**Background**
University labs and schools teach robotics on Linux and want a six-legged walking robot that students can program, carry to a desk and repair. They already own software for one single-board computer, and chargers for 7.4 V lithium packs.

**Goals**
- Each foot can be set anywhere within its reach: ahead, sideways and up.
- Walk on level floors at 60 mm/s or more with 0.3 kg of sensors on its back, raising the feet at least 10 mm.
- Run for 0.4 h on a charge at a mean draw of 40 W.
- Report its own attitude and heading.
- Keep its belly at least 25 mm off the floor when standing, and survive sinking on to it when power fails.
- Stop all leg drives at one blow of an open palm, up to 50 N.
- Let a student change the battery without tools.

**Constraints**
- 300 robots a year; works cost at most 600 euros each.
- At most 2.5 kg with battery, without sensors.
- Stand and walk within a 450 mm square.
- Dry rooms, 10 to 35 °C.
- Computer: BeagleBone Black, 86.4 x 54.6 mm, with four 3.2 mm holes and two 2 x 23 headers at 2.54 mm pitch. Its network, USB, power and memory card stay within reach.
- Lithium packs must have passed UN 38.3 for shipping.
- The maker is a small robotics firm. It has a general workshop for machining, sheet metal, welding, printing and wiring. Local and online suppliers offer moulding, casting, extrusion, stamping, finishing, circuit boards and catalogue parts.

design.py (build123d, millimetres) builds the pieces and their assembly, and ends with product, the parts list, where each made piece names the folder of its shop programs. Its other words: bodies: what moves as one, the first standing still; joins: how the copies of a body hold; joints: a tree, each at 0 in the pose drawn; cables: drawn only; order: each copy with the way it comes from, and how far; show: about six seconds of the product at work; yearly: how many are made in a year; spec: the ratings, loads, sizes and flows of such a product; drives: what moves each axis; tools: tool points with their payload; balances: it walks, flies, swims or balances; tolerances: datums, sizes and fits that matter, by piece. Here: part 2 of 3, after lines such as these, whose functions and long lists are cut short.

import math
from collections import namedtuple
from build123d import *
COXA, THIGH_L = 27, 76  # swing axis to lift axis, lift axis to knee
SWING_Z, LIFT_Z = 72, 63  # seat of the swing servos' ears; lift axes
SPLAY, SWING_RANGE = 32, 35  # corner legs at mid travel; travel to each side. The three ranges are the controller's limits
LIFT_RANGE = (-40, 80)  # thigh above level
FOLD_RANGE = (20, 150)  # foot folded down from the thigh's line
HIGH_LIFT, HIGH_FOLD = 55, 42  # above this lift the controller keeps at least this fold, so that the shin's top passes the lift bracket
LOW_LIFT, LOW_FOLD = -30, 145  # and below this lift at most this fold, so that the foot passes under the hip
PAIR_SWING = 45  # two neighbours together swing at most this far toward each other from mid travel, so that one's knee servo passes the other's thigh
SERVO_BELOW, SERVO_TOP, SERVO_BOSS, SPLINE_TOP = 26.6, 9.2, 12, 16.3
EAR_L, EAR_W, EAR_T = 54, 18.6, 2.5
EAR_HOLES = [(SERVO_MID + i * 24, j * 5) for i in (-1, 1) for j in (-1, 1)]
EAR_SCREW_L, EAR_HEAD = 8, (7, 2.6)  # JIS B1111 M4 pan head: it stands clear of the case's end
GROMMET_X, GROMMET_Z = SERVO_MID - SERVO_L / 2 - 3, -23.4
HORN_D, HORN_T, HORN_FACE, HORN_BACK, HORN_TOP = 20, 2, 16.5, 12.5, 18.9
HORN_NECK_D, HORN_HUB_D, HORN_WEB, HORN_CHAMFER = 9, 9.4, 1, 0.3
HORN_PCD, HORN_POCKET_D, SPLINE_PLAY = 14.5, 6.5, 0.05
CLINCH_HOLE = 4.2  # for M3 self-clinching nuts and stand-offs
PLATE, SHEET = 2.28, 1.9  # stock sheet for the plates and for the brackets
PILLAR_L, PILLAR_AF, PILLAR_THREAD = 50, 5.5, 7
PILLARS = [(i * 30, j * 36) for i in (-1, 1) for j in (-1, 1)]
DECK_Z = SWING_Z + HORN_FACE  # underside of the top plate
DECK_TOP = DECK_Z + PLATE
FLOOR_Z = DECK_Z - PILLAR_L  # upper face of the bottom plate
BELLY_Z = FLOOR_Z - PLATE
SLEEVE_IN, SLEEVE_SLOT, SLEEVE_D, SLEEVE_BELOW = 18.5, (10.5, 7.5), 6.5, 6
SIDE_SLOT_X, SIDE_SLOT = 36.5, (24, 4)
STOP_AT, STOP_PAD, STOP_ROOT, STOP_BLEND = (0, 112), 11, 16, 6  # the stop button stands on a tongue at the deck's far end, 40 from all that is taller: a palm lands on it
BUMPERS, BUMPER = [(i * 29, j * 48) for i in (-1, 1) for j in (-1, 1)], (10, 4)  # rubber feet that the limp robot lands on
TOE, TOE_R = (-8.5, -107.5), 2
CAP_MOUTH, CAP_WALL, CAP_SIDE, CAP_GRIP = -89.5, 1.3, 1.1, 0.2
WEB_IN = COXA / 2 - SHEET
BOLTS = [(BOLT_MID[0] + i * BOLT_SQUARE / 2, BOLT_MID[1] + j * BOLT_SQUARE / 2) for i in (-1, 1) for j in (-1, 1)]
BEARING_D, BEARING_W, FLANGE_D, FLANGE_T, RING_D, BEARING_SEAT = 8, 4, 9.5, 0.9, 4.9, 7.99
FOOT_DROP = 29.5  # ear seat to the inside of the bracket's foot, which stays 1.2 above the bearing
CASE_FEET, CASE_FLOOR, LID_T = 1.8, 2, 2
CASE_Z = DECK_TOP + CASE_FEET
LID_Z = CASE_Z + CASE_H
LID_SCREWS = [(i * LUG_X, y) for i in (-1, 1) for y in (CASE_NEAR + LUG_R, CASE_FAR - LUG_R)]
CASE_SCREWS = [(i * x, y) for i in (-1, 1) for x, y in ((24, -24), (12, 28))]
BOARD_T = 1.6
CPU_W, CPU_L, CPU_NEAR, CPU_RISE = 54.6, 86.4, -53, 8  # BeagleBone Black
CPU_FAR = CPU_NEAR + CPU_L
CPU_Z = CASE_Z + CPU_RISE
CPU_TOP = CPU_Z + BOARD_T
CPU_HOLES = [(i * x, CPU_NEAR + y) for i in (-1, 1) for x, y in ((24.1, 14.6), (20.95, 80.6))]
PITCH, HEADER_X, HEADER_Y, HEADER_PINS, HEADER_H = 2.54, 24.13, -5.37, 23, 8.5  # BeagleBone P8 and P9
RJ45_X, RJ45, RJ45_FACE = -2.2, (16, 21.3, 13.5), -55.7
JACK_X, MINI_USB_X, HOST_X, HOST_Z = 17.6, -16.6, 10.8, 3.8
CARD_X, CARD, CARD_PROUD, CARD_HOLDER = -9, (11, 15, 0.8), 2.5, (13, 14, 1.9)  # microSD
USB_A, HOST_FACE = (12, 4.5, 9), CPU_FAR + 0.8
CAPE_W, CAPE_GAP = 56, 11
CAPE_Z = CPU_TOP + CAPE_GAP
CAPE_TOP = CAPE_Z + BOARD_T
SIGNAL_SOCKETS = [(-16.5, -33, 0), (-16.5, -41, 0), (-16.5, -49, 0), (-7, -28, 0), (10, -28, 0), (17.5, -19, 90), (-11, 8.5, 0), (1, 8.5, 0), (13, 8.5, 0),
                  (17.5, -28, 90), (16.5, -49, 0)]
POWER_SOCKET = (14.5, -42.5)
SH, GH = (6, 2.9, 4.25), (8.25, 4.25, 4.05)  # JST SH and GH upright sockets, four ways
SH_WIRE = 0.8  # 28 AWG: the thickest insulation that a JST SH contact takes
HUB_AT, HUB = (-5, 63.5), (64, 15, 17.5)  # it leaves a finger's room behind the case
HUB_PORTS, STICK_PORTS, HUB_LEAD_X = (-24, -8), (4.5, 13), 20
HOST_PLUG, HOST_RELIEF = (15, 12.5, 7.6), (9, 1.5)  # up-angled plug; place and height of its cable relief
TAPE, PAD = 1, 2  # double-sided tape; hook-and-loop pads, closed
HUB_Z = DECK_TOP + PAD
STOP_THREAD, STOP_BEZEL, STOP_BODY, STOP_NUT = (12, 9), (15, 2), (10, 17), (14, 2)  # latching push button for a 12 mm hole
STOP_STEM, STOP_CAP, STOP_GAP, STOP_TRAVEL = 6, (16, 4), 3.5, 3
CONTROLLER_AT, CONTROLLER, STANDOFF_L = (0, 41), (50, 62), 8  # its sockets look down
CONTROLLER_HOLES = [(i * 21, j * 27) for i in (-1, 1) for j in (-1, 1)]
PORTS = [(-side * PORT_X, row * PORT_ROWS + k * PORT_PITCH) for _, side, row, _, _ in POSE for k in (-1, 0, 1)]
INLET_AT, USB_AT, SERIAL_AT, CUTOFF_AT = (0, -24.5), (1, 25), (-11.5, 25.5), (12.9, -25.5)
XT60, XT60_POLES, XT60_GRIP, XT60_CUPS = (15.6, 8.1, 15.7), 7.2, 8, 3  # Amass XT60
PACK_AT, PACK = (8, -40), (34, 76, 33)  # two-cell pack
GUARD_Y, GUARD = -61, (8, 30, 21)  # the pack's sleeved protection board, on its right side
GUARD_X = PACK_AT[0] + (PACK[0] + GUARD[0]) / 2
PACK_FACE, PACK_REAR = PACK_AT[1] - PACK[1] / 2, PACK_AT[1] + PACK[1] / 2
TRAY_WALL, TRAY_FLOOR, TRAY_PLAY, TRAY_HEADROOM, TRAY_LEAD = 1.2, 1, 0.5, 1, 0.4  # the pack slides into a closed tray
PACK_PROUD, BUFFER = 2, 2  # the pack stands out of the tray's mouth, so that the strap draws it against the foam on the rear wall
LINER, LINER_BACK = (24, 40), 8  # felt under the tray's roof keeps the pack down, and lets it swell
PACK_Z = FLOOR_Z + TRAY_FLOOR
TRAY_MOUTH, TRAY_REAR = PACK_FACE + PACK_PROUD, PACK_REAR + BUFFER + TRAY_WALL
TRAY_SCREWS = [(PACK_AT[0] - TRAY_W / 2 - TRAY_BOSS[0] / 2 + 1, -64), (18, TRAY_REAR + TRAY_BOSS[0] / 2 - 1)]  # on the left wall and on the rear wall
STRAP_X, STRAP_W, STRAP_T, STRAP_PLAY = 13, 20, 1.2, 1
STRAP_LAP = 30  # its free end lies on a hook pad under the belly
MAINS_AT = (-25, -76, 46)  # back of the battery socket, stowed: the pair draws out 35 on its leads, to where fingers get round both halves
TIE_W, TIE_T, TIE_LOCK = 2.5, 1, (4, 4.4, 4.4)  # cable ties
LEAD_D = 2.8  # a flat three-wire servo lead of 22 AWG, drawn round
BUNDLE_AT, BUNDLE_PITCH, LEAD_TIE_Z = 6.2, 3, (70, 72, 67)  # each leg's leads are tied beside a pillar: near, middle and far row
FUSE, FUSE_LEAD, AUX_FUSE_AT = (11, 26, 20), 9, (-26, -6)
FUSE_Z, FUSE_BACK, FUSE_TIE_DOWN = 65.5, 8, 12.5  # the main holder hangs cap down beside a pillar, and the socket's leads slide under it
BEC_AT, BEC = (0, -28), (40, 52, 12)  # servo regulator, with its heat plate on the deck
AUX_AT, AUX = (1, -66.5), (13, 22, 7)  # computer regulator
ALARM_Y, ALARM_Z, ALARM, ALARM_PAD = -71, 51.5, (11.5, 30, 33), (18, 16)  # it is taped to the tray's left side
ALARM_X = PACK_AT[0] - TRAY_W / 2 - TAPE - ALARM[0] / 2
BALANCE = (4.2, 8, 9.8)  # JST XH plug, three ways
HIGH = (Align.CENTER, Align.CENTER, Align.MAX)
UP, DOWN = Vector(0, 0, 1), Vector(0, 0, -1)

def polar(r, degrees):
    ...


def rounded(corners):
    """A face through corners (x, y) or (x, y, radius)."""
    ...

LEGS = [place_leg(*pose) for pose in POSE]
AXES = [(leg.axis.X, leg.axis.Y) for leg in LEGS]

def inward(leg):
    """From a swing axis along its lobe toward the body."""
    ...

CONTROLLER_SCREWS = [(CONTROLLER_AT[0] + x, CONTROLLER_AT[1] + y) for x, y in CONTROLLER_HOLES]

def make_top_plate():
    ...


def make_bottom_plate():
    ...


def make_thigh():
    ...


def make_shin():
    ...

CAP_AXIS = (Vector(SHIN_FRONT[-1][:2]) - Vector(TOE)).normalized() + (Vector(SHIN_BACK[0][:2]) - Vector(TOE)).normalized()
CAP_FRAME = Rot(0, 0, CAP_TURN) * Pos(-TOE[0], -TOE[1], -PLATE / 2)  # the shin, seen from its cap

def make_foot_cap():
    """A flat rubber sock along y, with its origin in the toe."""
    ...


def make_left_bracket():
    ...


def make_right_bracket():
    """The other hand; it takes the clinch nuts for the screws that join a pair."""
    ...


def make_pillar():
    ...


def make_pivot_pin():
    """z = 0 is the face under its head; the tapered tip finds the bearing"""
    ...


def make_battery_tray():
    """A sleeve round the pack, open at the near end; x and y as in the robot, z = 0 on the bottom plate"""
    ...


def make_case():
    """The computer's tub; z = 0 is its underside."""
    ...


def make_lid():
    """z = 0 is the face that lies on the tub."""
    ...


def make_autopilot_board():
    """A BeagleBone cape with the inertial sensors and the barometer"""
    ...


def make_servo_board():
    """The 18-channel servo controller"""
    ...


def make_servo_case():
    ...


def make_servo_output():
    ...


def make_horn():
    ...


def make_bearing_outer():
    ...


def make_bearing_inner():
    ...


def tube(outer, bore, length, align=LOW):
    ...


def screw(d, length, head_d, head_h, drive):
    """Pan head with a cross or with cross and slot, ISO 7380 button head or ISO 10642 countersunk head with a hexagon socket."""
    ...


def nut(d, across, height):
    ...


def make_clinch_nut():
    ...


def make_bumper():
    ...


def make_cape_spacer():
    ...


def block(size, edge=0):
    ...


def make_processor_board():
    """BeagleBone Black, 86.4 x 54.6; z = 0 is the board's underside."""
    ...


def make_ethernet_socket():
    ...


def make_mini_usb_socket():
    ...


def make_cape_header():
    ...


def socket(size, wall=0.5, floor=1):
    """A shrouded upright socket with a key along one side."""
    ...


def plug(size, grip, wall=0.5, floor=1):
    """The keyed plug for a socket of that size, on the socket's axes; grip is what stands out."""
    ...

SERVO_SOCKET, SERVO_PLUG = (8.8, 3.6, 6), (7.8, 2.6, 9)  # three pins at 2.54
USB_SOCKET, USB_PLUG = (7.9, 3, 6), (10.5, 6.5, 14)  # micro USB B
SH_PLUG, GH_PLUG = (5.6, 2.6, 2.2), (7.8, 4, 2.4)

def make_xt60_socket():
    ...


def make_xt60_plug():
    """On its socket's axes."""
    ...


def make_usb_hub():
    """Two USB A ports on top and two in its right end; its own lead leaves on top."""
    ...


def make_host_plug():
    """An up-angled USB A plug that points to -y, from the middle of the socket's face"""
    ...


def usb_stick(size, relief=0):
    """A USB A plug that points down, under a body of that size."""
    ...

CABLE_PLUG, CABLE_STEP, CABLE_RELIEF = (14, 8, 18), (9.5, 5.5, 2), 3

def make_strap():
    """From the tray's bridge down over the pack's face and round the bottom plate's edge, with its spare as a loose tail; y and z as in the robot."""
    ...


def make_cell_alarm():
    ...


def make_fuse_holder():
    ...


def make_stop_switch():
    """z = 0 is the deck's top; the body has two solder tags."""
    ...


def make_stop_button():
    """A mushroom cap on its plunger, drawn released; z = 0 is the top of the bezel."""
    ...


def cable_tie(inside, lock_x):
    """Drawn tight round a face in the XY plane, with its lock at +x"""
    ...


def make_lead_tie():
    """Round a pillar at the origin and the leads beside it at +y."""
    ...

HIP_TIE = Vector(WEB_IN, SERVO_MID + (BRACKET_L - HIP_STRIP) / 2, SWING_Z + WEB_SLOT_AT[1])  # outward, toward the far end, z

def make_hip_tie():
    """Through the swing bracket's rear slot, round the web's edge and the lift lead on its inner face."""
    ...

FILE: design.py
def make_fuse_tie():
    """Round the fuse holder and the pillar at its +x side, which stands at y = 0."""
    x, pillar, flat = FUSE[0] / 2, FUSE[0] / 2 + PILLAR_AF, PILLAR_AF / math.sqrt(12)
    near, far = FUSE_BACK - FUSE[1] / 2, FUSE_BACK + FUSE[1] / 2
    return cable_tie(rounded([(-x, near, 1.5), (x, near, 1.5), (x + PILLAR_AF / 2, -2 * flat), (pillar, -flat), (pillar, flat), (x, far, 1.5), (-x, far, 1.5)]), pillar)


def make_sleeve_tie():
    """A collar under the deck, wider than the slot, so that the sliding lead can't draw its sleeve out"""
    return cable_tie(Face(Wire.make_circle(SLEEVE_D / 2)), SLEEVE_D / 2)


# ================================================================ where the copies stand
SEATS = [seat.location for leg in LEGS for seat in leg.seats]  # swing, lift and knee servo of each leg in turn
HORNS = [place for leg in LEGS for place in (Pos(leg.axis + UP * SWING_Z), *[Plane(s.origin, leg.thigh.x_dir, s.z_dir).location for s in leg.seats[1:]])]
HORN_BOLTS = [horn * Pos(i * HORN_PCD / 2, 0, 0) for horn in HORNS for i in (-1, 1)]
LEFT_BRACKETS = [leg.seats[leg.side > 0].location for leg in LEGS]
RIGHT_BRACKETS = [leg.seats[leg.side < 0].location for leg in LEGS]
OVER = Rot(180, 0, 0)
MAINS = Plane(MAINS_AT, (-1, 0, 0), (0, -1, 0)).location
CONTROLLER_BACK = Pos(*CONTROLLER_AT, DECK_TOP - STANDOFF_L) * Rot(0, 180, 0)
ON_CONTROLLER = CONTROLLER_BACK * Pos(0, 0, BOARD_T)
PORT_PLACES = [ON_CONTROLLER * Pos(x, y) * Rot(0, 0, 180 * (x < 0)) for x, y in PORTS]
SIGNAL_PLACES = [*[Pos(x, y, CAPE_TOP) * Rot(0, 0, turn) for x, y, turn in SIGNAL_SOCKETS], ON_CONTROLLER * Pos(*SERIAL_AT), ON_CONTROLLER * Pos(*CUTOFF_AT)]
SERIAL_PLACE, CUTOFF_PLACE = SIGNAL_PLACES[-2:]
BEC_Z, AUX_Z = DECK_Z - TAPE - BEC[2], DECK_Z - TAPE - AUX[2]
BALANCE_AT = (ALARM_X + 1.5, ALARM_Y - ALARM[1] / 2 - 1, ALARM_Z + 0.6)
ON_HUB, HOST = Pos(*HUB_AT, HUB_Z), Pos(HOST_X, HOST_FACE, CPU_TOP + HOST_Z)
MAIN_FUSE = Pos(PILLARS[0][0] + (PILLAR_AF + FUSE[0]) / 2, PILLARS[0][1] + FUSE_BACK, FUSE_Z) * Rot(0, 180, 0)  # against the near left pillar
AUX_FUSE = Pos(*AUX_FUSE_AT, DECK_Z - TAPE) * OVER
TIE_PILLARS = [2 * (leg.side > 0) + (leg.row >= 0) for leg in LEGS]
LEAD_TIES = [Pos(*PILLARS[k], LEAD_TIE_Z[leg.row + 1]) * Rot(0, 180 * (leg.side < 0), 0) * Rot(180 * (leg.row == 0), 0, 0) for k, leg in zip(TIE_PILLARS, LEGS)]


def on_leg(leg, outward, back, z):
    return leg.axis + leg.out * outward + leg.back * back + UP * z


if __name__ == "__main__":
    thigh, shin, cap, horn, pillar = make_thigh(), make_shin(), make_foot_cap(), make_horn(), make_pillar()
    left, right, servo, output = make_left_bracket(), make_right_bracket(), make_servo_case(), make_servo_output()
    ear_screw, horn_bolt, lid_screw = screw(4, EAR_SCREW_L, *EAR_HEAD, "slot"), screw(2, 8, 4, 1.6, "cross"), screw(2.5, 8, 5.6, 1.55, "sunk")
    m3x5, m3x8 = [screw(3, length, 5.7, 1.65, "button") for length in (5, 8)]
    clinch_nut, pin, bumper, fuse_holder = make_clinch_nut(), make_pivot_pin(), make_bumper(), make_fuse_holder()
    horn_nut, outer, inner = nut(2, 4, 1.6), make_bearing_outer(), make_bearing_inner()
    m3_insert, lid_insert, standoff, cape_spacer = tube(4, 3, 4, HIGH), tube(3.5, 2.5, 4, HIGH), tube(CLINCH_HOLE, 3, STANDOFF_L), make_cape_spacer()
    servo_socket, servo_plug, signal_socket, signal_plug = socket(SERVO_SOCKET), plug(SERVO_SOCKET, SERVO_PLUG), socket(SH), plug(SH, SH_PLUG)
    xt60_socket, xt60_plug, header = make_xt60_socket(), make_xt60_plug(), make_cape_header()
    sleeve_tie, lead_tie, hip_tie = make_sleeve_tie(), make_lead_tie(), make_hip_tie()
    assembly = Compound(children=[
        Pos(0, 0, BELLY_Z) * make_bottom_plate(),  # Bottom plate-1
        Pos(0, 0, DECK_Z) * make_top_plate(),  # Top plate-1
        *[Pos(x, y, FLOOR_Z) * Rot(0, 0, 90) * pillar for x, y in PILLARS],  # Pillar
        *[Pos(x, y, z) * turn * m3x8 for z, turn in ((BELLY_Z, OVER), (DECK_TOP, Rot())) for x, y in PILLARS],  # Pillar screw with thread lock
        *[place * left for place in LEFT_BRACKETS],  # Left bracket
        *[place * right for place in RIGHT_BRACKETS],  # Right bracket
        *[place * Pos(x, WEB_IN, z) * Rot(90, 0, 0) * m3x5 for place in LEFT_BRACKETS for x, z in BOLTS],  # Bracket screw with thread lock
        *[place * Pos(x, -WEB_IN, z) * Rot(-90, 0, 0) * clinch_nut for place in RIGHT_BRACKETS for x, z in BOLTS],  # Bracket nut
        *[leg.thigh.location * thigh for leg in LEGS],  # Thigh
        *[leg.shin.location * shin for leg in LEGS],  # Shin
        *[leg.shin.location * CAP_FRAME.inverse() * cap for leg in LEGS],  # Foot cap
        *[seat * servo for seat in SEATS],  # Servo case
        *[place * output for place in HORNS],  # Servo output
        *[seat * Pos(x, y, EAR_T) * ear_screw for seat in SEATS for x, y in EAR_HOLES],  # Ear screw
        *[place * horn for place in HORNS],  # Horn
        *[place * Pos(0, 0, SPLINE_TOP + HORN_WEB) * m3x5 for place in HORNS],  # Centre screw with thread lock
        *[place * Pos(0, 0, HORN_FACE - HORN_T) * OVER * horn_bolt for place in HORN_BOLTS],  # Horn screw with thread lock
        *[place * Pos(0, 0, HORN_FACE + PLATE) * horn_nut for place in HORN_BOLTS],  # Horn nut
        *[Pos(x, y, FLOOR_Z + FLANGE_T) * OVER * outer for x, y in AXES],  # Pivot bearing outer ring
        *[Pos(x, y, FLOOR_Z + FLANGE_T) * OVER * inner for x, y in AXES],  # Pivot bearing inner ring
        *[Pos(x, y, SWING_Z - FOOT_DROP) * OVER * pin for x, y in AXES],  # Pivot pin
        *[Pos(x, y, BELLY_Z) * bumper for x, y in BUMPERS],  # Belly foot
        Pos(0, 0, CASE_Z) * make_case(),  # Computer case-1
        Pos(0, 0, LID_Z) * make_lid(),  # Computer lid-1
        *[Pos(x, y, CASE_Z + CASE_FLOOR) * m3x8 for x, y in CASE_SCREWS],  # Case screw
        *[Pos(x, y, DECK_Z) * OVER * clinch_nut for x, y in CASE_SCREWS],  # Case nut
        *[Pos(x, y, LID_Z) * lid_insert for x, y in LID_SCREWS],  # Lid insert
        *[Pos(x, y, LID_Z + LID_T) * lid_screw for x, y in LID_SCREWS],  # Lid screw
        *[Pos(x, y, CPU_Z) * m3_insert for x, y in CPU_HOLES],  # Board insert
        Pos(0, 0, CPU_Z) * make_processor_board(),  # Processor board-1
        Pos(RJ45_X, RJ45_FACE, CPU_TOP) * make_ethernet_socket(),  # Ethernet socket-1
        Pos(MINI_USB_X, CPU_NEAR - 1.5, CPU_Z) * make_mini_usb_socket(),  # Mini USB socket-1
        Pos(CARD_X, CPU_FAR + CARD_PROUD - CARD[1] / 2, CPU_Z - (CARD_HOLDER[2] + CARD[2]) / 2) * block(CARD),  # Memory card-1
        *[Pos(x, y, CPU_TOP) * cape_spacer for x, y in CPU_HOLES],  # Cape spacer
        Pos(0, 0, CAPE_Z) * make_autopilot_board(),  # Autopilot board-1
        *[Pos(i * HEADER_X, HEADER_Y, CAPE_Z) * header for i in (1, -1)],  # Cape header
        *[Pos(x, y, CAPE_TOP) * m3x5 for x, y in CPU_HOLES],  # Cape screw
        *[place * signal_socket for place in SIGNAL_PLACES],  # Signal socket
        *[place * signal_plug for place in (SIGNAL_PLACES[0], SERIAL_PLACE, CUTOFF_PLACE)],  # Signal plug
        Pos(*POWER_SOCKET, CAPE_TOP) * socket(GH),  # Supply socket-1
        Pos(*POWER_SOCKET, CAPE_TOP) * plug(GH, GH_PLUG),  # Supply plug-1
        HOST * make_host_plug(),  # Hub plug-1
        Pos(*HUB_AT, DECK_TOP) * block((HUB[0] - 8, HUB[1] - 3, PAD)),  # Hub pad-1
        ON_HUB * make_usb_hub(),  # USB hub-1
        ON_HUB * Pos(HUB_PORTS[0], 0, HUB[2]) * usb_stick(CABLE_PLUG, CABLE_RELIEF),  # USB A plug-1
        ON_HUB * Pos(HUB_PORTS[1], 0, HUB[2]) * usb_stick((16, 7, 10)),  # Wireless adapter-1
        ON_HUB * Pos(HUB[0] / 2, 0, STICK_PORTS[1]) * Rot(0, 90, 90) * usb_stick((15, 7.5, 21)),  # Radio stick-1
        ON_HUB * Pos(HUB[0] / 2, 0, STICK_PORTS[0]) * Rot(0, 90, 90) * usb_stick((15, 7.5, 20)),  # Memory stick-1
        *[Pos(x, y, DECK_TOP) * OVER * standoff for x, y in CONTROLLER_SCREWS],  # Board stand-off
        CONTROLLER_BACK * make_servo_board(),  # Servo board-1
        *[ON_CONTROLLER * Pos(x, y) * m3x5 for x, y in CONTROLLER_HOLES],  # Board screw
        *[place * servo_socket for place in PORT_PLACES],  # Servo socket
        *[place * servo_plug for place in PORT_PLACES],  # Servo plug
        ON_CONTROLLER * Pos(*USB_AT) * socket(USB_SOCKET),  # Micro USB socket-1
        ON_CONTROLLER * Pos(*USB_AT) * plug(USB_SOCKET, USB_PLUG),  # Micro USB plug-1
        *[place * xt60_socket for place in (MAINS, ON_CONTROLLER * Pos(*INLET_AT))],  # XT60 socket
        *[place * xt60_plug for place in (MAINS, ON_CONTROLLER * Pos(*INLET_AT))],  # XT60 plug
        *[Plane(leg.axis + inward(leg) * SLEEVE_IN + UP * (DECK_Z - TIE_LOCK[2] / 2), inward(leg), UP).location * sleeve_tie for leg in LEGS],  # Sleeve tie
        *[place * lead_tie for place in LEAD_TIES],  # Lead tie
        *[Plane(on_leg(leg, *HIP_TIE), leg.out, UP).location * hip_tie for leg in LEGS],  # Hip tie
        Pos(0, 0, FLOOR_Z) * make_battery_tray(),  # Battery tray-1
        *[Pos(x, y, FLOOR_Z) * OVER * m3_insert for x, y in TRAY_SCREWS],  # Tray insert
        *[Pos(x, y, BELLY_Z) * OVER * m3x8 for x, y in TRAY_SCREWS],  # Tray screw
        Pos(PACK_AT[0], PACK_REAR + BUFFER / 2, PACK_Z + 2) * block((PACK[0] - 4, BUFFER, PACK[2] - 4)),  # Battery pad-1
        Pos(PACK_AT[0], TRAY_MOUTH + LINER_BACK + LINER[1] / 2, PACK_Z + PACK[2]) * block((*LINER, TRAY_HEADROOM)),  # Battery liner-1
        Pos(STRAP_X, TRAY_MOUTH + STRAP_LAP / 2, BELLY_Z - TAPE) * block((STRAP_W, STRAP_LAP, TAPE)),  # Strap pad-1
        Pos(*PACK_AT, PACK_Z) * block(PACK, 2),  # Battery-1
        Pos(GUARD_X, GUARD_Y, PACK_Z) * block(GUARD, 1),  # Battery protection board-1
        Pos(STRAP_X, 0, 0) * make_strap(),  # Battery strap-1
        MAIN_FUSE * fuse_holder,  # Fuse holder-1
        MAIN_FUSE * Pos(0, -FUSE_BACK, FUSE_TIE_DOWN) * make_fuse_tie(),  # Fuse tie-1
        AUX_FUSE * Pos(0, 0, -TAPE) * block((FUSE[0] - 1, FUSE[1] - 2, TAPE)),  # Fuse tape-1
        AUX_FUSE * fuse_holder,  # Computer fuse holder-1
        Pos(*STOP_AT, DECK_TOP) * make_stop_switch(),  # Stop switch-1
        Pos(*STOP_AT, DECK_TOP + STOP_BEZEL[1]) * make_stop_button(),  # Stop button-1
        Pos(*STOP_AT, DECK_Z) * OVER * nut(STOP_THREAD[0], *STOP_NUT),  # Stop switch nut-1
        Pos(*BEC_AT, DECK_Z - TAPE) * block((BEC[0] - 4, BEC[1] - 4, TAPE)),  # Servo regulator tape-1
        Pos(*BEC_AT, BEC_Z) * block(BEC, 2),  # Servo regulator-1
        Pos(*AUX_AT, DECK_Z - TAPE) * block((AUX[0] - 2, AUX[1] - 4, TAPE)),  # Computer regulator tape-1
        Pos(*AUX_AT, AUX_Z) * block(AUX, 1),  # Computer regulator-1
        Pos(ALARM_X + (ALARM[0] + TAPE) / 2, ALARM_Y + 4.5, ALARM_Z + 2) * block((TAPE, *ALARM_PAD)),  # Alarm pad-1
        Pos(ALARM_X, ALARM_Y, ALARM_Z) * make_cell_alarm(),  # Cell alarm-1
        Pos(*BALANCE_AT) * block(BALANCE),  # Balance plug-1
    ])


# ================================================================ the product
def xyz(v):
    return [round(c, 3) for c in Vector(v)]


def copies(name, first, count=1):
    return [f"{name}-{first + k + 1}" for k in range(count)]


def thread(male, d, pitch, start, end):
    return {"male": male, "d": d, "pitch": pitch, "from": list(start), "to": list(end)}


def bought(name, finish, material, grams, **more):
    return {"bought": name, "finish": finish, "material": material, "grams": grams, **more}


def horn_set(k):
    """Horn k with its two screws and nuts."""
    return copies("Horn", k) + copies("Horn screw with thread lock", 2 * k, 2) + copies("Horn nut", 2 * k, 2)


def driven(k):
    """All that turns with the output of servo k."""
    return horn_set(k) + copies("Servo output", k) + copies("Centre screw with thread lock", k)


def mounted(k):
    return copies("Servo case", k) + copies("Ear screw", 4 * k, 4)


def fold_of(leg):
    return leg.lift - leg.lean - math.degrees(math.atan2(TOE[1], TOE[0]))


STALL, LASTING, SPEED = 1.08, 0.3, 375  # N m at 6 V; N m, an estimate (0.7 A, 1.2 W in the motor), as the servo is sold by its stall torque; degrees a second
bodies, joints, drives = {"frame": ["Bottom plate-1"]}, [], []
for n, leg in enumerate(LEGS):
    hip, thigh_body, shin_body = (f"{leg.name} {link}" for link in ("hip", "thigh", "shin"))
    bodies[hip] = [*[f"{piece}-{n + 1}" for piece in ("Left bracket", "Right bracket", "Pivot pin", "Pivot bearing inner ring", "Hip tie")],
                   *copies("Bracket screw with thread lock", 4 * n, 4), *copies("Bracket nut", 4 * n, 4), *mounted(3 * n), *mounted(3 * n + 1)]
    bodies[thigh_body] = [f"Thigh-{n + 1}", *driven(3 * n + 1), *driven(3 * n + 2)]
    bodies[shin_body] = [f"Shin-{n + 1}", f"Foot cap-{n + 1}", *mounted(3 * n + 2)]
    fold, swing_mid = fold_of(leg), SPLAY * leg.row - leg.swing
    for k, (name, on, moves, axis, ends) in enumerate((
            ("swing", "frame", hip, UP * leg.side, (swing_mid - SWING_RANGE, swing_mid + SWING_RANGE)),
            ("lift", hip, thigh_body, leg.thigh.z_dir, (LIFT_RANGE[0] - leg.lift, LIFT_RANGE[1] - leg.lift)),
            ("knee", thigh_body, shin_body, leg.thigh.z_dir, (fold - FOLD_RANGE[1], fold - FOLD_RANGE[0])))):
        joints.append({"name": f"{leg.name} {name}", "type": "hinge", "on": on, "moves": moves, "at": xyz(leg.seats[k].origin + leg.seats[k].z_dir * HORN_FACE),
                       "axis": [round(c, 6) for c in axis], "range": [round(end) for end in ends]})
        drives.append({"joint": f"{leg.name} {name}", "by": copies("Servo case", 3 * n + k) + copies("Servo output", 3 * n + k),
                       "rated": LASTING, "peak": STALL, "speed": SPEED, "brake": False})
bodies["stop button"] = ["Stop button-1"]
joints.append({"name": "stop", "type": "slide", "on": "frame", "moves": "stop button", "at": [*STOP_AT, DECK_TOP], "axis": [0, 0, -1], "range": [0, STOP_TRAVEL],
               "holds_by": ["Stop switch-1", "Stop button-1"]})


def put(names, way, travel=40):
    return {"put": [names] if isinstance(names, str) else names, "from": [round(c, 6) for c in Vector(way)], "travel": travel}


def fit_servo(k, way):
    shaft = LEGS[k // 3].seats[k % 3].z_dir
    return [put(copies("Servo case", k) + copies("Servo output", k), way), put(copies("Ear screw", 4 * k, 4), shaft, 20)]


def fit_horn(k):
    shaft, (disc, *fasteners) = LEGS[k // 3].seats[k % 3].z_dir, horn_set(k)
    return [put(disc, -shaft, 15), put(fasteners[:2], -shaft, 15), put(fasteners[2:], shaft, 15)]


def build_leg(n, leg):
    """Hip block, thigh and shin, each built aside and then joined at the splines.
    A servo tester holds each shaft at 1.5 ms while its link goes on at mid range. The horn is already fast to its plate, so it goes on the nearest of 25 teeth;
    the 7.2 degrees that may be left are stored as offsets in the servo board, with the belly on its feet and the six toes on the same table.
    The board's pulses run from 0.65 to 2.35 ms, which covers the knee's range and its offset.
    A fork gauge over spline and pivot pin holds the two in line within 0.05 while the swing servo's ear screws are tightened."""
    swing, lift = ("Right", "Left")[::leg.side]
    fittings = {hand: [{"put": [f"{hand} bracket-{n + 1}"]}] for hand in (swing, lift)}
    fittings["Right"].append(put(copies("Bracket nut", 4 * n, 4), -leg.out * leg.side, 30))
    fittings[swing].append(put(f"Pivot pin-{n + 1}", UP, 50))
    return [
        {"group": f"{leg.name} lift bracket", "steps": fittings[lift]},
        {"group": f"{leg.name} thigh", "steps": [{"put": [f"Thigh-{n + 1}"]}, *fit_horn(3 * n + 1), *fit_horn(3 * n + 2)]},
        {"group": f"{leg.name} shin", "steps": [{"put": [f"Shin-{n + 1}"]}, *fit_servo(3 * n + 2, -leg.shin.x_dir),
                                                put(f"Foot cap-{n + 1}", -(leg.shin.x_dir * CAP_AXIS.X + leg.shin.y_dir * CAP_AXIS.Y).normalized(), 30)]},
        {"group": f"{leg.name} leg", "steps": [
            *fittings[swing], put(f"@{leg.name} lift bracket", leg.out), put(copies("Bracket screw with thread lock", 4 * n, 4), leg.out * leg.side, 30),
            *fit_servo(3 * n, -leg.out), *fit_servo(3 * n + 1, leg.out), {"put": [f"Hip tie-{n + 1}"], "in_place": "tied"},
            put(f"@{leg.name} thigh", -leg.back, 20), put(copies("Centre screw with thread lock", 3 * n + 1), -leg.back, 15),
            put(f"@{leg.name} shin", leg.back, 20), put(copies("Centre screw with thread lock", 3 * n + 2), -leg.back, 15)]}]


NEAR, FAR, LEFT, RIGHT = (0, -1, 0), (0, 1, 0), (-1, 0, 0), (1, 0, 0)
CAPE_SOCKETS = [*copies("Signal socket", 0, len(SIGNAL_SOCKETS)), "Supply socket-1"]
SERIAL_SOCKET, CUTOFF_SOCKET = copies("Signal socket", len(SIGNAL_SOCKETS), 2)
ON_SERVO_BOARD = [*copies("Servo socket", 0, 18), "XT60 socket-2", "Micro USB socket-1", SERIAL_SOCKET, CUTOFF_SOCKET]
# The body is built upside down on the deck. The harness of battery socket, fuses and regulators comes soldered, and every lead is threaded, plugged and tied
# in the open before the bottom plate goes on. Deck and bottom plate are reamed in one jig, and the plate centres itself on the six pins before its screws are tightened.
# No wire ends on that plate: with the pack out and four screws undone it draws off the pins for service, and lays both fuses' caps free.
# To change the pack, draw the XT60 pair out and part it, pull the balance plug, and peel the strap off the belly: it stays on its bridge, and the pack slides out.
order = [
    {"put": ["Top plate-1"]}, put(copies("Case nut", 0, 4), DOWN, 15), put(copies("Board stand-off", 0, 4), UP, 15), *[step for n in range(6) for step in fit_horn(3 * n)],
    put(copies("Pillar", 0, 4), DOWN, 20), put(copies("Pillar screw with thread lock", 4, 4), UP, 15),
    put(["Stop switch-1", "Stop button-1"], UP, 30), put("Stop switch nut-1", DOWN, 25),
    {"group": "controller", "steps": [{"put": ["Servo board-1"]}, *[put(part, DOWN, 20) for part in ON_SERVO_BOARD]]},
    put("@controller", DOWN, 60), put(copies("Board screw", 0, 4), DOWN, 60),
    put(["Servo regulator tape-1", "Computer regulator tape-1", "Fuse tape-1"], DOWN, 60), put(["Servo regulator-1", "Computer regulator-1", "Computer fuse holder-1"], DOWN, 60),
    put("Fuse holder-1", DOWN, 30), {"put": ["Fuse tie-1"], "in_place": "tied"}, put("XT60 socket-1", DOWN, 30), put("XT60 plug-2", DOWN, 40),

    *[step for n, leg in enumerate(LEGS) for step in (*build_leg(n, leg), put(f"@{leg.name} leg", DOWN, 120), put(copies("Centre screw with thread lock", 3 * n), UP, 15))],
    {"put": copies("Sleeve tie", 0, 6), "in_place": "tied"},
    *[put(part, DOWN, 50) for part in (*copies("Servo plug", 0, 18), "Micro USB plug-1", "Signal plug-2", "Signal plug-3")], {"put": copies("Lead tie", 0, 6), "in_place": "tied"},
    {"group": "tray", "steps": [{"put": ["Battery tray-1"]}, put(copies("Tray insert", 0, 2), DOWN, 15), put(["Battery pad-1", "Battery liner-1"], NEAR, 90), put("Alarm pad-1", LEFT, 10)]},
    {"group": "belly", "steps": [{"put": ["Bottom plate-1"]}, *[put([f"Pivot bearing outer ring-{n + 1}", f"Pivot bearing inner ring-{n + 1}"], UP, 15) for n in range(6)],
                                 put("@tray", UP, 15), put(copies("Tray screw", 0, 2), DOWN, 15), put(["Strap pad-1", *copies("Belly foot", 0, 4)], DOWN, 15)]},
    put("@belly", DOWN, 50), put(copies("Pillar screw with thread lock", 0, 4), DOWN, 15), {"put": ["Cell alarm-1"], "path": [[-1, 0, 0], [0, -50, 0]]},
    {"group": "tub", "steps": [{"put": ["Computer case-1"]}, put(copies("Board insert", 0, 4), UP, 30), put(copies("Lid insert", 0, 4), UP, 15)]},
    put("@tub", UP, 40), put(copies("Case screw", 0, 4), UP, 40),
    {"group": "processor", "steps": [{"put": ["Processor board-1"]}, put("Ethernet socket-1", UP, 20), put("Mini USB socket-1", DOWN, 20)]},  # bought with both sockets on
    {"put": ["@processor"], "path": [[0, 1.8, 0], [0, 0, 40]]}, put(copies("Cape spacer", 0, 4), UP, 40),
    {"group": "cape", "steps": [{"put": ["Autopilot board-1"]}, put(copies("Cape header", 0, 2), DOWN, 20), put(CAPE_SOCKETS, UP, 20)]},
    put("@cape", UP, 30), put(copies("Cape screw", 0, 4), UP, 20), put("Computer lid-1", UP, 20), put(copies("Lid screw", 0, 4), UP, 20),
    put(["Signal plug-1", "Supply plug-1"], UP, 20), {"put": ["Hub plug-1"], "path": [[0, 15, 0], [0, 0, 40]]}, put("Hub pad-1", UP, 40), put("USB hub-1", UP, 40),
    put(["USB A plug-1", "Wireless adapter-1"], UP, 20), put(["Radio stick-1", "Memory stick-1"], RIGHT, 10),
    {"put": ["Memory card-1"], "path": [[0, CARD[1] + 4, 0], [0, 0, 40]]},
    {"group": "pack", "steps": [{"put": ["Battery-1", "Battery protection board-1"]}]},
    put("@pack", NEAR, 110), {"put": ["Battery strap-1"], "in_place": "tied"}, put("Balance plug-1", NEAR, 15), put("XT60 plug-1", NEAR, 30),
]

joins = [
    *[[f"Pivot bearing outer ring-{n + 1}", "Bottom plate-1", "press"] for n in range(6)],  # a light press, down to its flange
    *[[f"Foot cap-{n + 1}", f"Shin-{n + 1}", "press"] for n in range(6)],
    *[[f"Bracket nut-{k + 1}", f"Right bracket-{k // 4 + 1}", "press"] for k in range(24)],
    *[[f"{part}-{n + 1}", f"{'Right' if leg.side > 0 else 'Left'} bracket-{n + 1}", how] for n, leg in enumerate(LEGS) for part, how in (("Pivot pin", "press"), ("Hip tie", "tie"))],
    *[[part, "Top plate-1", "press"] for part in copies("Case nut", 0, 4) + copies("Board stand-off", 0, 4)],
    *[[insert, "Computer case-1", "press"] for insert in copies("Board insert", 0, 4) + copies("Lid insert", 0, 4)],  # knurled, and melted in
    *[[insert, "Battery tray-1", "press"] for insert in copies("Tray insert", 0, 2)],
    *[[part, "Processor board-1", "solder"] for part in ("Ethernet socket-1", "Mini USB socket-1")],
    *[[part, "Autopilot board-1", "solder"] for part in copies("Cape header", 0, 2) + CAPE_SOCKETS],
    *[[part, "Servo board-1", "solder"] for part in ON_SERVO_BOARD],
    # Plugs are held by their contact springs and come out by hand
    *[[f"Servo plug-{k + 1}", f"Servo socket-{k + 1}", "press"] for k in range(18)],
    *[[*pair, "press"] for pair in (("XT60 plug-1", "XT60 socket-1"), ("XT60 plug-2", "XT60 socket-2"), ("Signal plug-1", "Signal socket-1"), ("Signal plug-2", SERIAL_SOCKET),
                                    ("Signal plug-3", CUTOFF_SOCKET), ("Supply plug-1", "Supply socket-1"), ("Micro USB plug-1", "Micro USB socket-1"), ("Balance plug-1", "Cell alarm-1"),
                                    ("Hub plug-1", "Processor board-1"), ("Memory card-1", "Processor board-1"))],
    *[[stick, "USB hub-1", "press"] for stick in ("USB A plug-1", "Wireless adapter-1", "Radio stick-1", "Memory stick-1")],
    # The tapes', pads' and feet's own adhesive is the glue; the hub's hook-and-loop pad parts by hand.
    *[[tape, other, "glue"] for tape, *others in (
        ("Hub pad-1", "Top plate-1", "USB hub-1"), ("Alarm pad-1", "Battery tray-1", "Cell alarm-1"), ("Servo regulator tape-1", "Top plate-1", "Servo regulator-1"),
        ("Fuse tape-1", "Top plate-1", "Computer fuse holder-1"), ("Computer regulator tape-1", "Top plate-1", "Computer regulator-1"),
        ("Battery tray-1", "Battery pad-1", "Battery liner-1"), ("Bottom plate-1", "Strap pad-1", *copies("Belly foot", 0, 4))) for other in others],
    ["Battery protection board-1", "Battery-1", "glue"],  # as the pack's maker tapes it on
    *[["Battery strap-1", other, "tie"] for other in ("Battery tray-1", "Bottom plate-1")], ["Fuse tie-1", "Fuse holder-1", "tie"], ["Fuse tie-1", "Pillar-1", "tie"],
    *[[f"Lead tie-{n + 1}", f"Pillar-{k + 1}", "tie"] for n, k in enumerate(TIE_PILLARS)],
]


def cable(d, colour, start, end, *points):
    """points: (body, place); it leaves along start, arrives along end and runs smoothly between."""
    places = [Vector(p) for _, p in points]
    ways = [Vector(start), *[(b - a).normalized() * (c - b).length + (c - b).normalized() * (b - a).length for a, b, c in zip(places, places[1:], places[2:])], Vector(end)]
    return {"d": d, "finish": colour, "through": [[body, xyz(p), xyz(way.normalized())] for (body, _), p, way in zip(points, places, ways)]}


def fixed(*places):
    return [("frame", p) for p in places]


LEAD, RED, BLACK, WHITE, GREEN = "#e8502a plastic", "#e8402a rubber", "#151515 rubber", "white plastic", "#2a9a80 plastic"

# The servos are ordered with leads of 450. Each is cut to the length of its way (110 to 420) and crimped, so no spare is left to stow.
# The ways on a leg are (outward, toward the far end, z) from its swing axis.
SWING_WAY = [(-4, -22, 53), (-14, -19, 63), (-18, -12, 69)]
LIFT_WAY = [(18, 28, 36), (9, 35, 43)], [(4, 46, 72)]  # before and behind the hip's tie
KNEE_WAY = [(87, 26, 79)]
HIGH_ARCH = [(73, 27, 81), (50, 20, 96), (27, 11, 107), (6, 5, 110)]  # the sleeve over the lift bracket
MID_ARCH = [(75, 28, 79), (51, 28, 89), (26, 25, 104), (5, 15, 112)]  # over its corner
LOW_ARCH = [(76, 28, 77), (50, 31, 82), (21, 30, 92), (3, 19, 110)]  # and behind it
ARCHES = [HIGH_ARCH, HIGH_ARCH, MID_ARCH, HIGH_ARCH, LOW_ARCH, LOW_ARCH]
# Between the plates, on the right side: swing, lift and knee lead of each row, before and behind their tie at a pillar.
# The swing and lift leads bow 20 or more beyond their longest span. The knee lead slides in its sleeve, which keeps its length: the outer end is free and only rides on the lead.
# That lead's loop between slot and tie gives 75 or more; with lift and knee both stretched, and drawn taut, the leg takes 56.
LANES = {-1: [([(27, -57, 81), (22, -37, 80)], [(29, -31, 58), (29, -2, 47), (26, 15, 51)]),
              ([(44, -42, 61), (37, -54, 71), (38, -39, 85)], [(34, -30, 55), (30, 3, 43), (24, 20, 51)]),
              ([(35, -74, 74), (36, -59, 67), (27, -42, 79), (24, -23, 79), (30, -17, 73), (31, -14, 52), (39, -6, 46), (47, 0, 53), (38, 3, 78), (30, 11, 84)], [(29, 21, 44), (11, 32, 44)])],
         0: [([(45, -3, 78), (36, 11, 85)], [(27, 30, 61), (22, 34, 59)]),
             ([(42, 25, 63), (42, 14, 70), (38, 21, 85)], [(29, 31, 59), (22, 37, 57)]),
             ([(54, -5, 65), (53, -5, 44), (39, 10, 45), (39, 11, 58), (42, 8, 69), (38, 15, 85)], [(33, 25, 47), (21, 39, 41)])],
         1: [([(28, 56, 83)], [(25, 45, 59), (21, 50, 60)]),
             ([(18, 82, 73), (21, 73, 74), (30, 49, 79)], [(26, 48, 56), (21, 54, 59)]),
             ([(33, 79, 70), (28, 79, 47), (35, 65, 42), (39, 61, 47), (40, 61, 71), (35, 53, 77)], [(30, 48, 58), (22, 57, 58)])]}
NEAR_LEFT_KNEE = [(35, -79, 72), (34, -79, 51), (32, -62, 49), (32, -57, 57), (36, -57, 74), (44, -40, 85)], [(33, -22, 59), (33, 7, 42), (24, 26, 46)]  # the pack leaves it room at the near end


def leg_cables(n, leg):
    hip, thigh_body, shin_body = (f"{leg.name} {link}" for link in ("hip", "thigh", "shin"))
    on = lambda body, way: [(body, on_leg(leg, *p)) for p in way]
    grommet = lambda k: leg.seats[k].from_local_coords((GROMMET_X, 0, GROMMET_Z))
    slot = leg.axis + inward(leg) * SLEEVE_IN

    def inside(k):
        """Lead k from the hip down through its tie, and up into its plug. The near right knee's loop lies behind the pack, so it shares the middle leg's tie."""
        near_knee = leg.row < 0 and k == 2
        before, behind = NEAR_LEFT_KNEE if near_knee and leg.side < 0 else LANES[leg.row][k]
        tie, (i, j) = (LEAD_TIES[1], (-1, 1)) if near_knee and leg.side > 0 else (LEAD_TIES[n], ((-1, -1), (1, -1), (1, 1))[k])
        tied = (tie * Pos(i * BUNDLE_PITCH / 2, BUNDLE_AT + j * BUNDLE_PITCH / 2)).position
        top = (PORT_PLACES[3 * n + k] * Pos(0, 0, SERVO_SOCKET[2] + SERVO_PLUG[2])).position
        return fixed(*[(leg.side * x, y, z) for x, y, z in before], tied + UP * TIE_W, tied - UP * TIE_W, *[(leg.side * x, y, z) for x, y, z in behind], top)

    hip_tie = [HIP_TIE + Vector(-LEAD_D / 2, 0, i * TIE_W) for i in (-1, 1)]
    arch = [*on(thigh_body, ARCHES[n][:1]), *on(hip, ARCHES[n][1:]), *fixed(slot - inward(leg) * 7 + UP * 104.5, slot + UP * (DECK_Z + 1), slot + UP * (DECK_Z - SLEEVE_BELOW))]
    knee = cable(LEAD_D, LEAD, -leg.seats[2].x_dir, UP, (shin_body, grommet(2)), *on(thigh_body, KNEE_WAY), *arch, *inside(2))
    return [
        cable(LEAD_D, LEAD, -leg.back, UP, (hip, grommet(0)), *on(hip, SWING_WAY), *inside(0)),
        cable(LEAD_D, LEAD, DOWN, UP, (hip, grommet(1)), *on(hip, [*LIFT_WAY[0], *hip_tie, *LIFT_WAY[1]]), *inside(1)),
        knee,
        {"d": SLEEVE_D, "finish": "#c9ccd0 plastic", "through": knee["through"][len(KNEE_WAY) + 1:][:len(arch)]},
    ]


def point(place, *at):
    return (place * Pos(*at)).position


def stop_way(k):
    """A wire under the deck and its tongue, and up to one of the stop switch's tags."""
    tag = point(Pos(*STOP_AT, DECK_TOP), k * STOP_BODY[0] / 4, 0, -STOP_BODY[1] - 3)
    return (0.75 * k, 16, 86), (0.75 * k, 60, 86), (0.75 * k, 86, 86), (0.75 * k, 95, 85), (k, 100, 78), (2 * k, 104, 67), (2.5 * k, 109, 66), tag


def pole(place, k, z):
    return point(place, k * XT60_POLES / 2, 0, z)


INLET, PLUGGED = ON_CONTROLLER * Pos(*INLET_AT), XT60[2] + XT60_GRIP
BEC_IN, BEC_GROUND = [Vector(x, BEC_AT[1] - BEC[1] / 2 + 3.5, BEC_Z) for x in (-17.5, -13)]  # the input pads lie on its underside
BEC_RETURN, BEC_ENABLE, BEC_MINUS, BEC_PLUS = [Vector(x, BEC_AT[1] + BEC[1] / 2, BEC_Z + BEC[2] / 2) for x in (-6, -3, 7, 12)]
AUX_IN, AUX_OUT = [Vector(AUX_AT[0] + i * AUX[0] / 2, AUX_AT[1], AUX_Z + AUX[2] / 2) for i in (-1, 1)]
FUSE_IN, FUSE_OUT, AUX_FUSE_OUT, AUX_FUSE_IN = [point(place, 0, i * FUSE[1] / 2, FUSE_LEAD) for place in (MAIN_FUSE, AUX_FUSE) for i in (1, -1)]
GH_PITCH, SLOT_Y = 1.25, -6
SIGNAL_TOP, SUPPLY_TOP = SH[2] + SH_PLUG[2], CAPE_TOP + GH[2] + GH_PLUG[2]
SUPPLY_WAY = [(11, -66, 84), (21, -55, 85), (25, -34, 83), (29, -19, 79), (34, -10, 80)]
SERIAL_WAY = [(-36, -30, 70), (-33, -8, 62), (-33, 18, 56), (-6, 30, 50), (4, 49, 53)]

# Rails, and what hangs on them:
#   7.4 V: battery (75 A) > XT60 (30 A, 60 A peak; unplugged, all is off) > 30 A blade fuse > servo regulator; behind that fuse also 3 A fuse > computer regulator.
#   6 V, 25 A and 50 A for 5 s: servo regulator > XT60 > servo board > a 20 milliohm shunt, a 1.5 A resettable fuse and a 3 A socket for each servo. Each servo has its own
#       bridge driver and potentiometer, and gets its pulses through its three-wire lead. It takes 0.7 A at its lasting torque and 2.4 A as it starts or stalls (1.8 A when hot):
#       all 18 at once take 45 A at most, which is 42 A from the pack and which the blade fuse bears for seconds. The resettable fuses guard only against a shorted lead.
#       Against overload the servo board reads all 18 currents 100 times a second and keeps the mean of each one's square over 60 s. At (0.65 A)^2 it has the computer draw
#       the feet in or sit down; at (0.7 A)^2, or at over 1.6 A for 0.5 s, it cuts off. A jam so ends after 0.5 s, 1.4 A after 17 s, and 0.9 A after 56 s.
#       The regulator runs only while its on/off loop is closed through the stop button and the servo board's cut-off. The button, an overload, the gamepad's stop key,
#       0.5 s without commands, a controller in reset or a broken wire opens the loop, and so cuts all 18 drives.
#   5 V, 3 A: computer regulator > four wires, one to each 1 A contact > autopilot board > processor board > USB hub > its sticks and the servo board's controller,
#       which so stays up when the 6 V sag or are stopped.
#   3.3 V: on the servo board for its controller; on the autopilot board, only while the processor's own 3.3 V are up, for gyroscopes, accelerometers, magnetometer and barometer.
#   Commands: USB from the hub, and a serial lead from the autopilot board. The cell alarm hangs on the balance lead. No brakes, no fans.
#   Both regulators have one common ground. The XT60s' solder cups wear shrink sleeves, which aren't drawn
cables = [
    *[c for n, leg in enumerate(LEGS) for c in leg_cables(n, leg)],
    # battery leads
    cable(4.8, RED, NEAR, FAR, *fixed((0, PACK_FACE, 51), (3, -98, 46), (-3, -122, 42), (-17, -124, 45), (-22, -113, 47), pole(MAINS, -1, PLUGGED))),
    cable(4.8, BLACK, NEAR, FAR, *fixed((-4.5, PACK_FACE, 45), (-2, -96, 42), (-9, -121, 36), (-24, -123, 40), (-29, -112, 45), pole(MAINS, 1, PLUGGED))),
    *[cable(1.4, colour, NEAR, FAR, *fixed((GUARD_X, GUARD_Y - GUARD[1] / 2, 51 + 2 * k), (27, -89, 48 + 2 * k), (18, -101, 43 + 2 * k), (9, -105, 45 + 2 * k), (-4, -105, 53 + 1.5 * k),
                                           (BALANCE_AT[0] + 1, -98, 55 + 2.5 * k), (BALANCE_AT[0], BALANCE_AT[1] - BALANCE[1] / 2, ALARM_Z + 3 + 2.5 * k)))
      for k, colour in enumerate((BLACK, RED, WHITE))],
    # socket, fuse, servo regulator, servo board: 14 AWG silicone. The socket's leads lie in a loop beside the tray, which rolls forward as the pair is drawn out.
    # The red one is the shorter, so a pull past its end goes to the fuse holder's tie; mating and parting take none of them.
    cable(3.4, RED, FAR, NEAR, *fixed(pole(MAINS, -1, -XT60_CUPS), (-20, -52, 42), (-19, -28, 41), (-14, -3, 41), (-12, 10, 42), (-14, 18, 53), (-17, 9, 66), (-20, -4, 64), FUSE_IN)),
    cable(3.4, RED, NEAR, UP, *fixed(FUSE_OUT, (-20, -48, 60), BEC_IN)),
    cable(3.4, BLACK, FAR, UP, *fixed(pole(MAINS, 1, -XT60_CUPS), (-25, -52, 42), (-24, -28, 41), (-21, -3, 42), (-20, 11, 41), (-19, 23, 53), (-14, 12, 69), (-13, -12, 63),
                                      (-14, -38, 61), BEC_GROUND)),
    cable(3.4, RED, FAR, UP, *fixed(BEC_PLUS, (29, 18, 69), (31, 18, 50), (12, 16, 43), pole(INLET, -1, PLUGGED))),
    cable(3.4, BLACK, FAR, UP, *fixed(BEC_MINUS, (19, 15, 73), (25, 13, 53), (8, 13, 42), pole(INLET, 1, PLUGGED))),
    # the servo regulator's on/off loop: over the servo board's back to the stop button, then through the board's cut-off and home
    cable(1, RED, FAR, UP, *fixed(BEC_ENABLE, (-1, 6, 85), *stop_way(1))),
    cable(SH_WIRE, BLACK, DOWN, UP, *fixed(point(CUTOFF_PLACE, -1.5, 0, SIGNAL_TOP), (-11, 11, 70), (-9, 6, 74), (-6, 6, 82), *stop_way(-1))),
    cable(SH_WIRE, BLACK, FAR, UP, *fixed(BEC_RETURN, (-9, 2, 80), (-16, 5, 69), (-12, 12, 68), point(CUTOFF_PLACE, 1.5, 0, SIGNAL_TOP))),
    # computer fuse, computer regulator, and its lead up through the deck in a sleeve
    cable(2, RED, NEAR, NEAR, *fixed(FUSE_OUT + Vector(-3, 0, 1), (-18, -47, 69), (-14, -39, 73), (-16, -15, 71), (-14, 7, 73), (-21, 11, 76), AUX_FUSE_IN)),
    cable(1.3, RED, NEAR, RIGHT, *fixed(AUX_FUSE_OUT, (-25, -32, 81), (-21, -54, 86), (-13, -63, 86), AUX_IN + Vector(0, 1))),
    cable(1.3, BLACK, LEFT, RIGHT, *fixed((-BEC[0] / 2, -44, BEC_ENABLE.Z), (-22, -45, 80), (-28, -61, 86), (-14, -66, 86), AUX_IN - Vector(0, 1))),
    *[cable(1, colour, RIGHT, DOWN, *fixed(*[Vector(p) + Vector(k, -k, j) for p in (AUX_OUT, *SUPPLY_WAY)],
                                           (SIDE_SLOT_X + k, SLOT_Y - j, DECK_Z - 4), (SIDE_SLOT_X + k, SLOT_Y - j, DECK_TOP + 4), (39 + 2 * k, -16 - j, 108 - j),
                                           (32 + 2 * k, -33 - j, 123 - j + k), (20, -41 + 2 * k, 127 - j - 2 * k), (POWER_SOCKET[0] + (2 * k + j) * GH_PITCH, POWER_SOCKET[1], SUPPLY_TOP)))
      for k, colour in ((-0.5, RED), (0.5, BLACK)) for j in (-0.5, 0.5)],
    cable(3.2, BLACK, UP, UP, *fixed((SIDE_SLOT_X, SLOT_Y, DECK_Z - 4), (SIDE_SLOT_X, SLOT_Y, DECK_TOP + 4))),
    # serial lead
    *[cable(SH_WIRE, colour, UP, UP, *fixed(point(SIGNAL_PLACES[0], x, 0, SIGNAL_TOP), (-26, -33 + 2 * k, 131 - k), (-46 + 2 * k, -35 + 2 * k, 125 - 3 * k), (-59 + 4 * k, -30, 110 - k),
                                            (-53 + 3 * k, -29, 92), *[Vector(p) + Vector(-k, k) for p in SERIAL_WAY], point(SERIAL_PLACE, x, 0, SIGNAL_TOP)))
      for k, (x, colour) in enumerate(((-0.5, WHITE), (0.5, RED), (1.5, GREEN)))],
    # USB from the processor board to the hub, and from the hub to the servo board
    cable(3, BLACK, UP, DOWN, *fixed(point(HOST, 0, HOST_RELIEF[0], HOST_PLUG[2] / 2 + HOST_RELIEF[1]), (13, 54, 119.5), point(ON_HUB, HUB_LEAD_X, 0, HUB[2]))),
    cable(3.6, BLACK, UP, UP, *fixed(point(ON_HUB, HUB_PORTS[0], 0, HUB[2] + CABLE_PLUG[2] + CABLE_RELIEF), (-22, 61, 144), (0, 53, 148), (30, 45, 139.5), (48, 43, 124), (53, 43, 102),
                                     (49, 45, 77), (39, 48, 56), (26, 53, 45), (6, 62, 46), point(ON_CONTROLLER, *USB_AT, USB_SOCKET[2] + USB_PLUG[2]))),
]


# The wide stance as drawn takes up to 0.37 N m on six feet and 0.90 on three, so it is for short stands, which the servo board times; the robot waits tucked in, or on its belly feet.
STANCE, TUCK, STEP, STEP_UP = 31, 37, 20, 15  # levers of the feet on the floor and of raised feet, which the fold's limit keeps further out; half a stride; foot lift


def foot(leg, lever, ahead=0, up=0):
    """The joint values that set a foot at that lever from its lift axis, moved toward the far end and raised."""
    x, y, _ = polar(COXA + lever, SPLAY * leg.row) + Vector(0, ahead)
    out, down, shin = math.hypot(x, y) - COXA, LIFT_Z - TOE_R - CAP_WALL - up, Vector(TOE).length
    span = math.hypot(out, down)
    corner = lambda a, b, c: math.degrees(math.acos((a * a + b * b - c * c) / (2 * a * b)))
    lift, fold = corner(THIGH_L, span, shin) - math.degrees(math.atan2(down, out)), 180 - corner(THIGH_L, shin, span)
    least, most = HIGH_FOLD if lift > HIGH_LIFT else FOLD_RANGE[0], LOW_FOLD if lift < LOW_LIFT else FOLD_RANGE[1]
    assert LIFT_RANGE[0] <= lift <= LIFT_RANGE[1] and least <= fold <= most, "outside the controller's limits"
    values = (math.degrees(math.atan2(y, x)) - leg.swing, lift - leg.lift, fold_of(leg) - fold)
    return {f"{leg.name} {joint}": round(value, 1) for joint, value in zip(("swing", "lift", "knee"), values)}


def together(moves):
    return {joint: value for move in moves for joint, value in move.items()}


def stride(first, ahead, up):
    """One tripod is raised or set down ahead while the other pushes the body on."""
    return together(foot(leg, TUCK if up else STANCE, ahead, up) if n % 2 == first else foot(leg, STANCE, -ahead) for n, leg in enumerate(LEGS))


def shift_feet(tucked):
    """Two opposite legs at a time step in or out, so that four stay down."""
    for pair in zip(LEGS[:3], LEGS[:2:-1]):
        down = together(foot(leg, STANCE) for leg in pair)
        yield {"move": together(foot(leg, TUCK + 25, up=STEP_UP) for leg in pair), "seconds": 0.18}
        yield {"move": down if tucked else dict.fromkeys(down, 0), "seconds": 0.18}


show = [*shift_feet(True),
        *[{"move": stride(first, *place), "seconds": 0.27} for first in (0, 1, 0, 1) for place in ((0, STEP_UP), (STEP, 0))],
        {"move": stride(0, 0, STEP_UP), "seconds": 0.27}, {"move": stride(0, 0, 0), "seconds": 0.2},
        {"move": foot(LEGS[0], TUCK + 25, up=25), "seconds": 0.2},  # clear of the floor first: the opening knee swings the foot down
        {"move": foot(LEGS[0], 145, up=75), "seconds": 0.6},
        {"move": foot(LEGS[0], 130, -45, 75), "seconds": 0.3}, {"move": foot(LEGS[0], TUCK + 25, up=25), "seconds": 0.4}, {"move": foot(LEGS[0], STANCE), "seconds": 0.2},
        *shift_feet(False)]
for done in range(len(show)):
    reached = together(step["move"] for step in show[:done + 1])
    swings = [leg.swing + reached.get(f"{leg.name} swing", 0) - SPLAY * leg.row for leg in LEGS]
    assert all(swings[n] - swings[n + 1] <= PAIR_SWING for n, leg in enumerate(LEGS) if leg.row < 1), "outside the controller's limits"

ALUMINIUM = {"material": "aluminium 5052-H32", "finish": "aluminium"}
SERVO = "standard servo MG996R 6 V 1.08 N m, 180 degree version for pulses of 0.5 to 2.5 ms, brushed motor, metal gears 270:1, potentiometer"
BEARING = "flanged ball bearing F693ZZ 3x8x4"
STOP = "latching stop button with mushroom cap, 12 mm, one break contact, 30 V 1 A"
BATTERY = "lithium polymer battery 7.4 V 3.0 Ah 25 C, with 60 A protection board and thermistor"
M3_BUTTON = {length: {"bought": f"ISO7380 M3x{length}"} for length in (5, 8)}

product = {
    "name": "Six-legged walking robot (hexapod)",
    "yearly": 300,
    "pieces": {
        "Top plate": {"folder": "top_plate", **ALUMINIUM},
        "Bottom plate": {"folder": "bottom_plate", **ALUMINIUM},
        "Thigh": {"folder": "thigh", **ALUMINIUM},
        "Shin": {"folder": "shin", **ALUMINIUM},
        "Left bracket": {"folder": "left_bracket", **ALUMINIUM},
        "Right bracket": {"folder": "right_bracket", **ALUMINIUM},
        "Foot cap": {"folder": "foot_cap", "material": "rubber NBR", "finish": "black rubber"},
        "Pillar": {"folder": "pillar", "material": "brass C360", "finish": "brass"},
        "Pivot pin": {"folder": "pivot_pin", "material": "stainless steel 303", "finish": "steel"},
        "Battery tray": {"folder": "battery_tray", "material": "PA12", "finish": "#1c1d24 plastic"},
        "Computer case": {"folder": "computer_case", "material": "PA12", "finish": "#1c1d24 plastic"},
        "Computer lid": {"folder": "computer_lid", "material": "PA12", "finish": "#1c1d24 plastic"},
        "Autopilot board": {"folder": "autopilot_board", "material": "FR4", "finish": "black plastic"},
        "Servo board": {"folder": "servo_board", "material": "FR4", "finish": "green plastic"},
        "Servo case": bought(SERVO, "#17171a plastic", "PA6-GF30", 52),
        "Servo output": bought(SERVO, "brass", "brass C360", 3, threads=[thread(False, 3, 0.5, (0, 0, SPLINE_TOP), (0, 0, SPLINE_TOP - 6))]),
        "Horn": bought("round servo horn 25T, 20 mm, four holes", "black anodised aluminium", "aluminium 6061-T6", 2),
        "Pivot bearing outer ring": bought(BEARING, "steel", "bearing steel 100Cr6", 0.7),
        "Pivot bearing inner ring": bought(BEARING, "steel", "bearing steel 100Cr6", 0.3),
        # Case, tray, cape, board and lid screws have a nylon locking patch. The ear screws run in the tapped sheet with no nuts, at 0.6 N m: a third of what strips it.
        "Ear screw": bought("pan head screw JIS B1111 M4x8, cross recess and slot", "zinc steel", "cold-heading steel C10C", 1.3, threads=[thread(True, 4, 0.7, (0, 0, 0), (0, 0, -EAR_SCREW_L))]),
        "Horn screw with thread lock": {"bought": "ISO7045 M2x8", "finish": "brass"},  # yellow-passivated, as are their nuts
        "Horn nut": {"bought": "ISO4032 M2", "finish": "brass"},
        "Centre screw with thread lock": {**M3_BUTTON[5], "finish": "blackened steel"},
        "Bracket screw with thread lock": M3_BUTTON[5], "Cape screw": M3_BUTTON[5], "Board screw": M3_BUTTON[5],
        "Pillar screw with thread lock": M3_BUTTON[8], "Case screw": M3_BUTTON[8], "Tray screw": M3_BUTTON[8],
        "Bracket nut": {"bought": "CLINCH M3"}, "Case nut": {"bought": "CLINCH M3"},
        "Board stand-off": {"bought": "STANDOFF M3x8"},
        "Belly foot": {"bought": "FOOT 10x4"},
        "Lid screw": {"bought": "ISO10642 M2.5x8", "finish": "brass"},
        "Lid insert": {"bought": "INSERT M2.5x4"},
        "Board insert": {"bought": "INSERT M3x4"}, "Tray insert": {"bought": "INSERT M3x4"},
        "Cape spacer": bought("hexagon spacer M3 x 11, male and female", "brass", "brass C360", 1.5,
                              threads=[thread(True, 3, 0.5, (0, 0, 0), (0, 0, -6)), thread(False, 3, 0.5, (0, 0, CAPE_GAP), (0, 0, CAPE_GAP - 6))]),
        "Processor board": bought("BeagleBone Black single-board computer 5 V 2 W", "#101012 plastic", "FR4", 34),
        "Memory card": bought("microSD card", "black plastic", "PC", 0.3),
        "Ethernet socket": bought("RJ45 socket of the BeagleBone Black", "steel", "brass C260", 5, inside="black plastic"),
        "Mini USB socket": bought("mini USB B socket of the BeagleBone Black", "steel", "brass C260", 0.7),
        "Cape header": bought("pin header 2 x 23, 2.54 mm", "black plastic", "PBT-GF30", 3),
        "Signal socket": bought("JST SH socket BM04B-SRSS-TB", "white plastic", "PA6", 0.1),
        "Signal plug": bought("JST SH plug SHR-04V-S", "white plastic", "PBT-GF30", 0.1),
        "Supply socket": bought("JST GH socket BM04B-GHS-TBT", "white plastic", "PA6", 0.2),
        "Supply plug": bought("JST GH plug GHR-04V-S", "white plastic", "PBT-GF30", 0.1),
        "Servo socket": bought("keyed servo header, 3 pins, 2.54 mm, 3 A", "black plastic", "PBT-GF30", 0.3),
        "Servo plug": bought("keyed servo plug, 3 pins, 2.54 mm, 3 A", "black plastic", "PBT-GF30", 0.4),
        "Micro USB socket": bought("upright micro USB B socket", "steel", "brass C260", 0.5),
        "Micro USB plug": bought("micro USB B plug of the data cable", "black plastic", "PVC", 2),
        "USB A plug": bought("USB A plug of the data cable", "#1c1d24 plastic", "PVC", 5),
        "USB hub": bought("USB 2.0 hub, 4 ports, 5 V, with a short lead", "black plastic", "ABS", 15),  # any hub of about this size will do
        "Hub plug": bought("up-angled USB A plug of the hub's lead", "black plastic", "PVC", 4),
        "Wireless adapter": bought("USB Wi-Fi adapter 5 V 0.5 W", "black plastic", "ABS", 2),
        "Radio stick": bought("USB gamepad receiver 5 V 0.2 W", "black plastic", "ABS", 4),
        "Memory stick": bought("USB memory stick 5 V 0.2 W", "black plastic", "ABS", 4),
        "XT60 socket": bought("XT60 male connector 30 A, 60 A peak", "#e8a02a plastic", "PA6", 3.5),
        "XT60 plug": bought("XT60 female connector 30 A, 60 A peak", "#e8a02a plastic", "PA6", 3.5),
        "Battery": bought(BATTERY, "#1b2030 plastic", "PVC", 172),
        "Battery protection board": bought(BATTERY, "#f0b428 plastic", "PVC", 8),
        "Battery strap": bought("back-to-back hook-and-loop strap 20 x 130", "#ecd030 fabric", "fabric", 2, flexible=True),
        "Battery pad": bought("self-adhesive foam pad, 2 thick", "black foam", "foam", 0.4),
        "Battery liner": bought("self-adhesive felt pad, 1 thick", "black felt", "felt", 0.3),
        "Fuse holder": bought("in-line holder with blade fuse 30 A", "black plastic", "PA6", 7),
        "Computer fuse holder": bought("in-line holder with blade fuse 3 A", "black plastic", "PA6", 7),
        **{f"{name} tie": bought("cable tie 2.5 x 140", "black plastic", "PA6", 0.2, flexible=True) for name in ("Sleeve", "Lead", "Hip", "Fuse")},
        "Stop switch": bought(STOP, "black plastic", "PA6", 4, threads=[thread(True, STOP_THREAD[0], 0.75, (0, 0, 0), (0, 0, -STOP_THREAD[1]))]),
        "Stop button": bought(STOP, "#c0281e plastic", "PA6", 1.5),
        "Stop switch nut": bought("panel nut M12 x 0.75", "zinc steel", "brass C360", 1, threads=[thread(False, STOP_THREAD[0], 0.75, (0, 0, 0), (0, 0, STOP_NUT[1]))]),
        "Servo regulator": bought("switching regulator 7.4 V to 6 V 25 A, 50 A for 5 s, with heat plate and on/off input", "#1c1d24 plastic", "PVC", 65),
        "Servo regulator tape": bought("double-sided thermal tape 1.5 W/mK", "grey rubber", "silicone rubber", 2.5),  # leads the regulator's 3 W into the deck
        "Computer regulator": bought("switching regulator 7.4 V to 5 V 3 A, sleeved", "#8fa3b8 plastic", "PVC", 8),
        "Cell alarm": bought("low-voltage cell alarm with buzzer, 7.4 V", "white plastic", "ABS", 11),
